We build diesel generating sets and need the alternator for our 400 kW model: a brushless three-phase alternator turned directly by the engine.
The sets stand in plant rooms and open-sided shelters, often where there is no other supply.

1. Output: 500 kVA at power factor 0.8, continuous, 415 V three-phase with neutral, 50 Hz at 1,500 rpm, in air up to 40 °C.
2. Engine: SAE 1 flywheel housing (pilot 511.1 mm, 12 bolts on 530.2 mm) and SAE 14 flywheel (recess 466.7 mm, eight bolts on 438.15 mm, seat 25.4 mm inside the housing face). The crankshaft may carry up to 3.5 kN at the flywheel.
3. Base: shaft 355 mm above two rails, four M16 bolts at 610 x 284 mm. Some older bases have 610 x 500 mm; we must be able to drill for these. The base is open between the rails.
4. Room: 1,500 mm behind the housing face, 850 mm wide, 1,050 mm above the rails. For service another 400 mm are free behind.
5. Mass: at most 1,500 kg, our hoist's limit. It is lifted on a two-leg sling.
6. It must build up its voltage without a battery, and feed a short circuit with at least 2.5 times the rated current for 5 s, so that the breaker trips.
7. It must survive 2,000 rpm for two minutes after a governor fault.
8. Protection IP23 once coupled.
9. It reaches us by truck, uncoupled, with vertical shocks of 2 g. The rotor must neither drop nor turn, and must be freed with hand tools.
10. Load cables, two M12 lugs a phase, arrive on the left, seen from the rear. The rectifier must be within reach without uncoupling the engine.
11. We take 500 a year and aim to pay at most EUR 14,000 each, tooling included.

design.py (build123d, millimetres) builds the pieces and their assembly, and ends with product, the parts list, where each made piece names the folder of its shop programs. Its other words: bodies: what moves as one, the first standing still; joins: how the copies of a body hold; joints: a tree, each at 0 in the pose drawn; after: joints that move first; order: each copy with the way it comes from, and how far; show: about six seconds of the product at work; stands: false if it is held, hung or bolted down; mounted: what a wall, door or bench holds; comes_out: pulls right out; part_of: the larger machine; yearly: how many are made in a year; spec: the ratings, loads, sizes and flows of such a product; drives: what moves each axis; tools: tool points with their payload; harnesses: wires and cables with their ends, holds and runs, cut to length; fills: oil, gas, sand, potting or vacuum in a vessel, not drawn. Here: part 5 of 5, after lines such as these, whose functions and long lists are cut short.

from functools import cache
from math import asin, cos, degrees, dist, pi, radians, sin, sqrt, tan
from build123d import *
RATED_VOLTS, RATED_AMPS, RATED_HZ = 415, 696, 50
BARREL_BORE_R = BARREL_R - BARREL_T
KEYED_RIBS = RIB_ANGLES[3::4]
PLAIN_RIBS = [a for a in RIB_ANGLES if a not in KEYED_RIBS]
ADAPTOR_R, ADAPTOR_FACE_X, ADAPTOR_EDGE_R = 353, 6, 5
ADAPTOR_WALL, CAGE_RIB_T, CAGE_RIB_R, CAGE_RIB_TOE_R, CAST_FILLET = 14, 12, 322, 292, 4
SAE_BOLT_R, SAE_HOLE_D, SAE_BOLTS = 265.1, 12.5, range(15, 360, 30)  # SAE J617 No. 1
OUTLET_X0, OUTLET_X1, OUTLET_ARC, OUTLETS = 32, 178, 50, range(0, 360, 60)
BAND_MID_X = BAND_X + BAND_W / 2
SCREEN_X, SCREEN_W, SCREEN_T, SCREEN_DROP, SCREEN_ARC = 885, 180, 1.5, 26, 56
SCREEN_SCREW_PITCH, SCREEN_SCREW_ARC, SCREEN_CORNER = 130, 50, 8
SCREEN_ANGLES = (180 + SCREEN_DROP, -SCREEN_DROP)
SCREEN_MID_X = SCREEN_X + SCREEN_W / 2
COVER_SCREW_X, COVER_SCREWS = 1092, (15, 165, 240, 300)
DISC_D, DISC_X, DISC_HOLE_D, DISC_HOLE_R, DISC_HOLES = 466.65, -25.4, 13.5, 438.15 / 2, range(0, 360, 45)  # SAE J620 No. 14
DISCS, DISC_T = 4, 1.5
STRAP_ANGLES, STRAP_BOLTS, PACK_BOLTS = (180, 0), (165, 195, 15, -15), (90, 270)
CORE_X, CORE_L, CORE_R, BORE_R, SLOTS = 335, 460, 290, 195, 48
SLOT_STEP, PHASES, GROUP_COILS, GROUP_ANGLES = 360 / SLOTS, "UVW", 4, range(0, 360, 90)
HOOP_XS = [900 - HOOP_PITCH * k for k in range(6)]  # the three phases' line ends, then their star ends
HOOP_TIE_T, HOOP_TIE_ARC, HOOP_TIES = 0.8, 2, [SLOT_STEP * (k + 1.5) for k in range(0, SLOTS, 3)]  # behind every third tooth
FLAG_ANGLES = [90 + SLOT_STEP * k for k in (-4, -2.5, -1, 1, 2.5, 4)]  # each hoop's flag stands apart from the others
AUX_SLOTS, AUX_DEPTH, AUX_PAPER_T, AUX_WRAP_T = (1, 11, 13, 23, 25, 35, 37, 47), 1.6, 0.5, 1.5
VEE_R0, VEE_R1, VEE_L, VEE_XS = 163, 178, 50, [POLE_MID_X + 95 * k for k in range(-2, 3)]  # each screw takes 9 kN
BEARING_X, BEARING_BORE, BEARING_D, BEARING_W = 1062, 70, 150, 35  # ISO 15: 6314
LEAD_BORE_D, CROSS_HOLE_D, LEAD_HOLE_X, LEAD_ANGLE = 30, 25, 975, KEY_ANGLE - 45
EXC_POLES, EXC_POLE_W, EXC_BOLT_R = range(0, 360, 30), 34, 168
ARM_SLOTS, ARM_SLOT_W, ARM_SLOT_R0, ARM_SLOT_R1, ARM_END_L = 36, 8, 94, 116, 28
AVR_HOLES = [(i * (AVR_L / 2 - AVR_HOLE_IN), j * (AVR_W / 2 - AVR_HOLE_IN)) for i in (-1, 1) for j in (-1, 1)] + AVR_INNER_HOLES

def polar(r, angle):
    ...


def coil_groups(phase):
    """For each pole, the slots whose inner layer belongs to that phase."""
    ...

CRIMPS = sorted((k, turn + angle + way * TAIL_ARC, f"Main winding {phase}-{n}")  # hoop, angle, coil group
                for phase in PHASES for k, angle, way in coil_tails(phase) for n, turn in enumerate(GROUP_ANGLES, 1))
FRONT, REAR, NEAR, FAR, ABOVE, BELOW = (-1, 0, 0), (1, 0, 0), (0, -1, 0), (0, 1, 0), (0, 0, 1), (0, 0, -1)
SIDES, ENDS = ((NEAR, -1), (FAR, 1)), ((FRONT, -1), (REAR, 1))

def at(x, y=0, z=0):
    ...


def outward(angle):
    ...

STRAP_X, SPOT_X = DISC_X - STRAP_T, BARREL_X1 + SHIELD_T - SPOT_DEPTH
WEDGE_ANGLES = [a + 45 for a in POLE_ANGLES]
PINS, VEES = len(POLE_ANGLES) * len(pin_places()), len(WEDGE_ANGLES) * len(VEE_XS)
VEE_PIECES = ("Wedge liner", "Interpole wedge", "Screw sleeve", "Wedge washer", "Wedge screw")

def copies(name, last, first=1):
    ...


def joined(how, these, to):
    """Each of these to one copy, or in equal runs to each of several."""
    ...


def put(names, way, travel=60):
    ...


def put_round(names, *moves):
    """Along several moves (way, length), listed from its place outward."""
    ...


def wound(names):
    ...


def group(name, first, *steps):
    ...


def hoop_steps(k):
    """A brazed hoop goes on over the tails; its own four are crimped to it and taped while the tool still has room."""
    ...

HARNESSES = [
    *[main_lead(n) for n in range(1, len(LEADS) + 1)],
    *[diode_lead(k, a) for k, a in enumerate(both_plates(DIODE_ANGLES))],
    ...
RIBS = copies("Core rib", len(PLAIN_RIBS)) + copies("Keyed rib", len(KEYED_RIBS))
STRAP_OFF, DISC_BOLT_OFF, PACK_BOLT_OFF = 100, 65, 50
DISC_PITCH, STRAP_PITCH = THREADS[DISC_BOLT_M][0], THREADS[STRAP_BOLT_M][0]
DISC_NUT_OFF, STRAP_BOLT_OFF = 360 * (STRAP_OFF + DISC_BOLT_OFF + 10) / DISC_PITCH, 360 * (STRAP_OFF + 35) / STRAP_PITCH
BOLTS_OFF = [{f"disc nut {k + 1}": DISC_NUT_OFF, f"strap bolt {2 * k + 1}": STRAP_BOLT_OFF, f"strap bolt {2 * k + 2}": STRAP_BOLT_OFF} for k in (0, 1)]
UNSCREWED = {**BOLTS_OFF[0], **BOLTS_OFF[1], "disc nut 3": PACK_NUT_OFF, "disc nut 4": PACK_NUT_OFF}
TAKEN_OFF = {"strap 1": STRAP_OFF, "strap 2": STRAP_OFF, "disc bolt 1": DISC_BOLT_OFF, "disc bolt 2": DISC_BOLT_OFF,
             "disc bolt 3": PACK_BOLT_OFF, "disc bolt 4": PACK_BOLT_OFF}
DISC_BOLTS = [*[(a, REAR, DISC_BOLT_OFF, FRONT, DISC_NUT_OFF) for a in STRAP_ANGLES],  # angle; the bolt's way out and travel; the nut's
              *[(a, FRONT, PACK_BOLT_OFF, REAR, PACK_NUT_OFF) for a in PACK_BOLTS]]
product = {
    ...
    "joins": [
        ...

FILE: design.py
        # torch-brazed with copper-phosphorus on the bench, before the hoop is coated
        *joined("solder", copies("Hoop flag", 6), copies("Connection hoop", 6)),
        # pressed cold, so that no heat comes near the winding's insulation
        *[[f"Tail crimp-{n}", to, "crimp"] for n, (k, _, coils) in enumerate(CRIMPS, 1) for to in (f"Connection hoop-{k + 1}", coils)],
        # spot welds
        *joined("weld", copies("Guard angle", 4), ["Guard band-1", "Lower guard band-1"]),
        *joined("weld", copies("Lid rail", 2), "Lid-1"),
        *joined("weld", copies("Floor rail", 2), "Box floor-1"),
        ["Bearing outer ring-1", "Bearing O-ring-1", "press"],  # the O-ring keeps the ring from turning, but lets it slide along
        # shrunk on hot
        *joined("press", ["Rotor core-1", "Fan-1", "Coupling hub-1", "Balance disc-1", "Bearing inner ring-1"], "Shaft-1"),
        ["Exciter rotor core-1", "Exciter hub-1", "press"],
        # clinched
        *joined("press", copies("Floor nut", 10), "Box floor-1"),
        *joined("press", copies("Corner nut", 16), 2 * copies("End panel", 2)),
        *joined("press", copies("Panel nut", 6), copies("Floor rail", 2)),
        *joined("press", copies("Rail nut", 6), copies("Lid rail", 2)),
        *joined("press", copies("Regulator nut", 4), "Regulator bracket-1"),
        *joined("solder", ["Field transistor-1", "Freewheel diode-1"], "Regulator board-1"),
        # epoxy adhesive
        *joined("glue", ["Lead cleat-1", "Lead bush-1"], "Shaft-1"),
        ["Varistor-1", "Rectifier carrier-1", "glue"],
        *joined("glue", copies("Exciter magnet", 2), "Exciter stator core-1"),
        ["Lead liner-1", "Shaft-1", "glue"],  # silicone adhesive, which also beds the field leads in liner, cleat and bush
        # impregnating resin
        *joined("glue", [*copies("Slot liner", SLOTS), *copies("Slot wedge", SLOTS)], "Stator core-1"),
        *[[f"Slot {name}-{k + 1}", f"Main winding {phase}-{n}", "glue"]
          for phase in PHASES for n, slots in enumerate(coil_groups(phase), 1) for k in slots for name in ("liner", "separator")],
        *[[name, coils, "glue"] for phase in PHASES for coils in copies(f"Main winding {phase}", len(GROUP_ANGLES))
          for name in (*copies("Phase insulation", 2), *copies("Stator band", 2), *copies("Rear stator band", 5), *copies("Auxiliary wrap", 2))],
        *joined("glue", [*copies("Auxiliary separator", len(AUX_SLOTS)), *copies("Auxiliary wrap", 2)], "Auxiliary winding-1"),
        *joined("glue", copies("Flag wrap", 6), copies("Hoop flag", 6)),
        *joined("glue", copies("Crimp wrap", len(CRIMPS)), copies("Tail crimp", len(CRIMPS))),
        *[[tie, to, "glue"] for tie in copies("Hoop tie", len(HOOP_TIES)) for to in (*copies("Connection hoop", 6), *copies("Rear stator band", 5))],
        *joined("glue", copies("Coil end plate", 8), copies("Pole collar", 8)),
        *joined("glue", copies("Screw sleeve", VEES), copies("Wedge bar", 4)),
        *joined("glue", [*copies("Pole sleeve", 4), *copies("Support pin", PINS)], "Rotor core-1"),
        *joined("glue", copies("Coil end block", 8), copies("Damper plate", 2)),
        *joined("glue", [*copies("Pole sleeve", 4), *copies("Pole collar", 8)], 3 * copies("Field coil", 4)),
        *joined("glue", ["Exciter winding-1", *copies("Exciter wedge", ARM_SLOTS)], "Exciter rotor core-1"),
        *joined("glue", copies("Exciter band", 2), "Exciter winding-1"),
        *joined("glue", [*copies("Exciter liner", 12), *copies("Coil retainer", 12)], "Exciter stator core-1"),
        *joined("glue", copies("Exciter coil", 12), copies("Exciter liner", 12)),
    ],
    "joints": [
        # The engine turns the rotor through the discs, and its crankshaft carries and locates that end.
        {"name": "rotor", "type": "hinge", "on": "frame", "moves": "rotor", "at": at(BEARING_X + BEARING_W / 2), "axis": REAR,
         "after": {**UNSCREWED, **TAKEN_OFF}},  # it also floats along the axis, with 2 to the shield's lip
        # The transit straps lock the rotor, and come off before it is coupled.
        *[{"name": f"strap bolt {k}", "type": "screw", "on": "frame", "moves": f"strap bolt {k}", "at": at(0, *polar(SAE_BOLT_R, a)), "axis": FRONT,
           "pitch": STRAP_PITCH, "range": [0, STRAP_BOLT_OFF], "comes_out": True} for k, a in enumerate(STRAP_BOLTS, 1)],
        *[{"name": f"disc bolt {k}", "type": "slide", "on": "frame", "moves": f"disc bolt {k}", "at": at(STRAP_X, *polar(DISC_HOLE_R, a)), "axis": way,
           "range": [0, travel], "comes_out": True, "after": {f"disc nut {k}": turn}} for k, (a, way, travel, _, turn) in enumerate(DISC_BOLTS, 1)],
        *[{"name": f"disc nut {k}", "type": "screw", "on": f"disc bolt {k}", "moves": f"disc nut {k}", "at": at(STRAP_X, *polar(DISC_HOLE_R, a)),
           "axis": way, "pitch": DISC_PITCH, "range": [0, turn], "comes_out": True} for k, (a, *_, way, turn) in enumerate(DISC_BOLTS, 1)],
        *[{"name": f"strap {k}", "type": "slide", "on": "frame", "moves": f"strap {k}", "at": at(STRAP_X, side * DISC_HOLE_R), "axis": FRONT,
           "range": [0, STRAP_OFF], "comes_out": True, "after": BOLTS_OFF[k - 1]} for k, side in ((1, -1), (2, 1))],
    ],
    "drives": [],  # it has no motor of its own: the set's engine turns it, 2690 N m at 1500 rpm
    "tools": [],
    "order": [
        {"put": ["Barrel-1"]},
        put(RIBS, FRONT, 620),
        put_round(["Lead anchor-1"], (BELOW, 20), (REAR, 120)),
        put("Drive flange-1", FRONT),
        put("Rear ring-1", REAR),
        *[step for k, a in ((1, 225), (2, 315)) for step in (
            group(f"foot {k}", f"Foot-{k}", put(f"Foot web-{k}", ABOVE), put(f"Front gusset-{k}", ABOVE, 120), put(f"Rear gusset-{k}", ABOVE, 120)),
            put(f"@foot {k}", outward(a), 200))],
        put("Lifting lug-1", outward(135), 100),
        put("Lifting lug-2", outward(45), 100),
        put(copies("Box post", 6), ABOVE, 100),
        put(copies("Box bearer", 2), ABOVE, 100),
        put(copies("Earth screw", 2), FRONT, 30),

        *[group(f"hoop {k}", f"Connection hoop-{k}", put(f"Hoop flag-{k}", outward(a))) for k, a in enumerate(FLAG_ANGLES, 1)],  # on the brazing bench
        # The winder lays the coils of all phases one after another round the bore, with separators and paper between their layers
        group("stator", "Stator core-1", put("Core clamp ring-1", FRONT), put("Core clamp ring-2", REAR),
              put(copies("Slot liner", SLOTS), REAR, 500), put(copies("Slot separator", SLOTS), REAR, 500),
              *[wound(copies(f"Main winding {phase}", len(GROUP_ANGLES))) for phase in PHASES],
              wound(copies("Phase insulation", 2)), wound(copies("Auxiliary wrap", 2)),
              put(copies("Auxiliary separator", len(AUX_SLOTS)), REAR, 620), wound(["Auxiliary winding-1"]), put(copies("Slot wedge", SLOTS), REAR, 620),
              wound(copies("Stator band", 2)), wound(copies("Rear stator band", 5)),
              *[step for k in reversed(range(len(HOOP_XS))) for step in hoop_steps(k)], wound(copies("Hoop tie", len(HOOP_TIES)))),
        *[put_round(copies("Stator key", 2 * k, 2 * k - 1), (outward(a + 180), 30), (FRONT, 620)) for k, a in enumerate(KEYED_RIBS, 1)],
        put("@stator", FRONT, 750),  # pressed in along the keys, up to the ribs' shoulders
        *[put_round([f"{name}-{k}"], (FRONT, 30), (outward(a + 180), 15), (FRONT, 150))
          for k, a in enumerate(PLAIN_RIBS, 1) for name in ("Core stop", "Stop screw")],

        group("poles", "Rotor core-1", put(copies("Wedge bar", 4), REAR, 480),
              put("Damper plate-1", FRONT), put("Damper plate-2", REAR), put(copies("Damper bar", 24), REAR, 500),
              put(copies("Support pin", PINS), REAR, 560), put(copies("Coil end block", 4), FRONT, 80), put(copies("Coil end block", 8, 5), REAR, 80),
              put(copies("Coil end plate", 4), FRONT, 80), put(copies("Coil end plate", 8, 5), REAR, 80),
              put(copies("Pole collar", 4), FRONT, 310), put(copies("Pole collar", 8, 5), REAR, 310),
              wound(copies("Pole sleeve", 4)), wound(copies("Field coil", 4)),
              *[put(copies(name, len(VEE_XS) * (k + 1), len(VEE_XS) * k + 1), outward(a), 110) for k, a in enumerate(WEDGE_ANGLES) for name in VEE_PIECES]),
        group("rotor", "Shaft-1", put("Core key-1", ABOVE), put("@poles", REAR, 1000), put("Fan key-1", ABOVE, 30), put("Fan-1", FRONT, 240),
              put("Hub key-1", ABOVE, 30), put("Coupling hub-1", FRONT, 140), put("Lead cleat-1", REAR, 340), put("Balance disc-1", REAR, 250),
              *[put(copies(name, 2 * k, 2 * k - 1), way, 25) for k, (way, _) in enumerate(ENDS, 1) for name in ("Balance weight", "Balance screw")],
              put(["Bearing inner ring-1", "Bearing outer ring-1"], REAR, 210), put("Bearing circlip-1", REAR, 180),
              put("Lead liner-1", outward(LEAD_ANGLE), 130), put("Lead bush-1", REAR)),
        put("@rotor", FRONT, 1100),
        group("shield", "End shield-1", put("Bearing O-ring-1", FRONT)),
        put("@shield", REAR, 220),
        put(copies("Shield washer", 8), REAR),
        put(copies("Shield bolt", 8), REAR),
        put("Adaptor-1", FRONT, 260),
        *[put_round(copies(name, 2 * k + 2, 2 * k + 1), (FRONT, 50), (outward(a), 80))
          for k, a in enumerate(OUTLETS) for name in ("Adaptor washer", "Adaptor bolt")],

        group("rectifier", "Rectifier carrier-1", put(copies("Rectifier plate", 2), REAR), put(copies("Rectifier screw", 4), FRONT),
              put([*copies("Forward diode", 3), *copies("Reverse diode", 3)], REAR), put("Varistor-1", REAR), put(copies("Varistor screw", 2), REAR)),
        group("exciter rotor", "Exciter rotor core-1", wound(["Exciter winding-1"]), put(copies("Exciter wedge", ARM_SLOTS), REAR, 100),
              wound(copies("Exciter band", 2)), put("Exciter hub-1", REAR, 120), put("@rectifier", REAR),
              put(copies("Carrier washer", 4), REAR), put(copies("Carrier screw", 4), REAR)),
        put("Exciter key-1", ABOVE, 30),
        put("@exciter rotor", REAR, 160),
        put("Exciter circlip-1", REAR),
        put(copies("Field terminal screw", 2), REAR),
        group("exciter stator", "Exciter stator core-1", put(copies("Exciter rivet", 6), REAR, 80), put(copies("Exciter magnet", 2), REAR, 80),
              *[put(f"Exciter {name}-{k}", outward(a + 180), 140) for k, a in enumerate(EXC_POLES, 1) for name in ("liner", "coil")],
              put(copies("Coil retainer", 12), FRONT, 90)),
        put("@exciter stator", REAR, 180),
        put(copies("Exciter screw", 6), REAR, 100),

        put("Disc spacer-1", FRONT),
        group("discs", "Coupling disc-1", *[put(name, REAR) for name in copies("Coupling disc", DISCS, 2)],
              put(copies("Disc washer", 4, 3), FRONT), put(copies("Disc bolt", 4, 3), FRONT), put(copies("Disc washer", 8, 5), REAR),
              put(copies("Disc nut", 4, 3), REAR), put(copies("Disc bolt", 2), REAR)),
        put("@discs", FRONT, 80),
        put(copies("Hub washer", 8), FRONT),
        put(copies("Hub bolt", 8), FRONT, 80),
        put(copies("Strap spacer", 4), FRONT),
        put(copies("Transit strap", 2), FRONT),
        put(copies("Strap bolt", 4), FRONT, 80),
        *[put_round(copies("Strap nut", 2 * k, 2 * k - 1), (REAR, 20), (way, 130)) for k, (way, _) in enumerate(SIDES, 1)],
        put(copies("Disc washer", 2), FRONT),
        put(copies("Disc nut", 2), FRONT),

        group("terminals", "Terminal board-1", put([*[f"Terminal bar {phase}-1" for phase in PHASES], "Star link-1"], ABOVE),
              put(copies("Terminal washer", 8), BELOW), put(copies("Bar bolt", 8), BELOW, 80),
              put(copies("Conical washer", 8), ABOVE), put(copies("Terminal nut", 8), ABOVE),
              put("Droop transformer-1", FRONT, 100), put("Transformer screw-1", ABOVE)),
        group("power stage", "Heat sink-1", put(copies("Insulating pad", 2), REAR, 20), put(["Field transistor-1", "Freewheel diode-1"], REAR, 20),
              put(copies("Package screw", 2), REAR, 20)),
        group("regulator board", "Regulator board-1", put("@power stage", FAR), put(copies("Heat sink screw", 2), NEAR, 20)),
        group("regulator", "Regulator case-1", put("@regulator board", FAR), put(copies("Regulator board screw", len(AVR_HOLES)), FAR)),
        group("bracket", "Regulator bracket-1", put(copies("Bracket gusset", 2), FAR), put(copies("Regulator nut", 4), NEAR)),
        *[group(f"floor rail {k}", f"Floor rail-{k}", put(copies("Panel nut", 3 * k, 3 * k - 2), way, 20)) for k, (way, _) in enumerate(SIDES[::-1], 1)],
        group("floor", "Box floor-1", put(copies("Floor nut", 3), REAR, 20), put(copies("Floor nut", 6, 4), FRONT, 20), put(copies("Floor nut", 10, 7), BELOW),
              *[put(f"@floor rail {k}", way) for k, (way, _) in enumerate(SIDES, 1)],
              put("Lead grommet-1", ABOVE), put(copies("Board pillar", 4), ABOVE), put(copies("Pillar bolt", 4), BELOW), put("Earth stud-1", BELOW),
              *[put(f"Earth {name}-{k}", ABOVE) for k in (1, 2) for name in ("washer", "nut")]),
        put("@floor", ABOVE, 100),
        put(copies("Floor washer", 8), ABOVE),
        put(copies("Floor bolt", 8), ABOVE),
        put("@terminals", ABOVE, 100),
        put(copies("Board washer", 4), ABOVE),
        put(copies("Board bolt", 4), ABOVE),
        put(copies("Lead lug", 12, 7), FRONT),
        put(copies("Lead lug", 6), ABOVE),
        put(copies("Terminal washer", 14, 9), BELOW, 20),
        put_round(copies("Lug bolt", 3), (BELOW, 45), (FAR, 220)),
        put_round(copies("Lug bolt", 6, 4), (BELOW, 45), (NEAR, 220)),
        put(copies("Conical washer", 14, 9), ABOVE),
        put(copies("Terminal nut", 14, 9), ABOVE),
        put("@bracket", ABOVE, 150),
        put(copies("Regulator screw", 4), ABOVE),
        put(copies("Rubber mount", 4), FAR),
        put("@regulator", FAR, 100),
        put(copies("Mount screw", 4), FAR),
        put(copies("Sensing fuse", 2), ABOVE),

        group("rear cover", "Cover shell-1", put("Cover end-1", REAR)),
        put("@rear cover", REAR, 260),
        *[put(f"Cover {name}-{k}", outward(a), 30) for k, a in enumerate(COVER_SCREWS, 1) for name in ("washer", "screw")],
        *[step for k, (way, _) in enumerate(ENDS, 1) for step in (
            group(f"end panel {k}", f"End panel-{k}", put(copies("Corner nut", 4 * k, 4 * k - 3), FAR, 20),
                  put(copies("Corner nut", 4 * k + 8, 4 * k + 5), NEAR, 20), put(f"Edge trim-{k}", BELOW, 200)),
            put(f"@end panel {k}", way, 60),
            put(copies("End screw", 3 * k, 3 * k - 2), way, 30))],
        *[step for k, (way, _) in enumerate(SIDES, 1) for step in (put(f"Side panel-{k}", way, 80), put(copies("Corner screw", 8 * k, 8 * k - 7), way, 30))],
        group("lid", "Lid-1", put(copies("Lid rail", 2), BELOW), put(copies("Rail nut", 3), FAR, 20), put(copies("Rail nut", 6, 4), NEAR, 20)),
        put("@lid", ABOVE, 80),
        *[put(names, way, 30) for k, (way, _) in enumerate(SIDES, 1) for names in (f"Side plate-{k}", copies("Plate screw", 6 * k, 6 * k - 5))],
        *[put(f"Inlet screen-{k}", outward(a)) for k, a in enumerate(SCREEN_ANGLES, 1)],
        *[put(copies(f"Screen {name}", 2 * k, 2 * k - 1), outward(a), 30)
          for k, a in enumerate([a + side * SCREEN_SCREW_ARC / 2 for a in SCREEN_ANGLES for side in (-1, 1)], 1) for name in ("washer", "screw")],
        group("upper band", "Guard band-1", put("Guard angle-1", NEAR), put("Guard angle-2", FAR)),
        group("lower band", "Lower guard band-1", put("Guard angle-3", FAR), put("Guard angle-4", NEAR)),
        put("@upper band", ABOVE, 360),
        put("@lower band", BELOW, 360),  # on a base it is slid round the adaptor instead
        put(copies("Band screw", 4), ABOVE, 70),
        put(copies("Band nut", 4), BELOW, 50),
    ],
    "harnesses": HARNESSES,
    "fills": [{"in": "Regulator case-1", "of": "polyurethane potting", "litres": 0.22}],
    "show": [
        {"move": UNSCREWED, "seconds": 1},
        {"move": TAKEN_OFF, "seconds": 0.8},
        {"move": {"rotor": 1440}, "seconds": 4.5, "steady": True},
    ],
    "stands": False,  # at work it is bolted to the set's base
    "mounted": copies("Foot", 2),
    "spec": {
        "grams": 1325000,
        "volts": RATED_VOLTS, "amps": RATED_AMPS, "hz": RATED_HZ, "cooling": "IC01", "ip": "IP23",
        "watts": 400000, "ka": 5.8, "watts_lost": 23000,  # estimates
        "mates": [["Adaptor-1", "SAE adaptor 1"], ["Coupling disc-1", "SAE disc 14"], ["Terminal bar V-1", "bar end 40"],
                  ["Lead lug-2", "lug M12"], ["Droop transformer-1", "CT window 40"]],
        # The fan draws air from the rear screens and louvres along the core's back, the air gap and the poles, and throws it out through the bands.
        "flows": [{"of": "air", "in": at(SCREEN_MID_X, *polar(BARREL_BORE_R, -SCREEN_DROP)), "out": at(BAND_MID_X, *polar(ADAPTOR_R - ADAPTOR_WALL, 15))}],
        "loads": [{"joint": "rotor", "newton_metres": 2690}],
    },
}
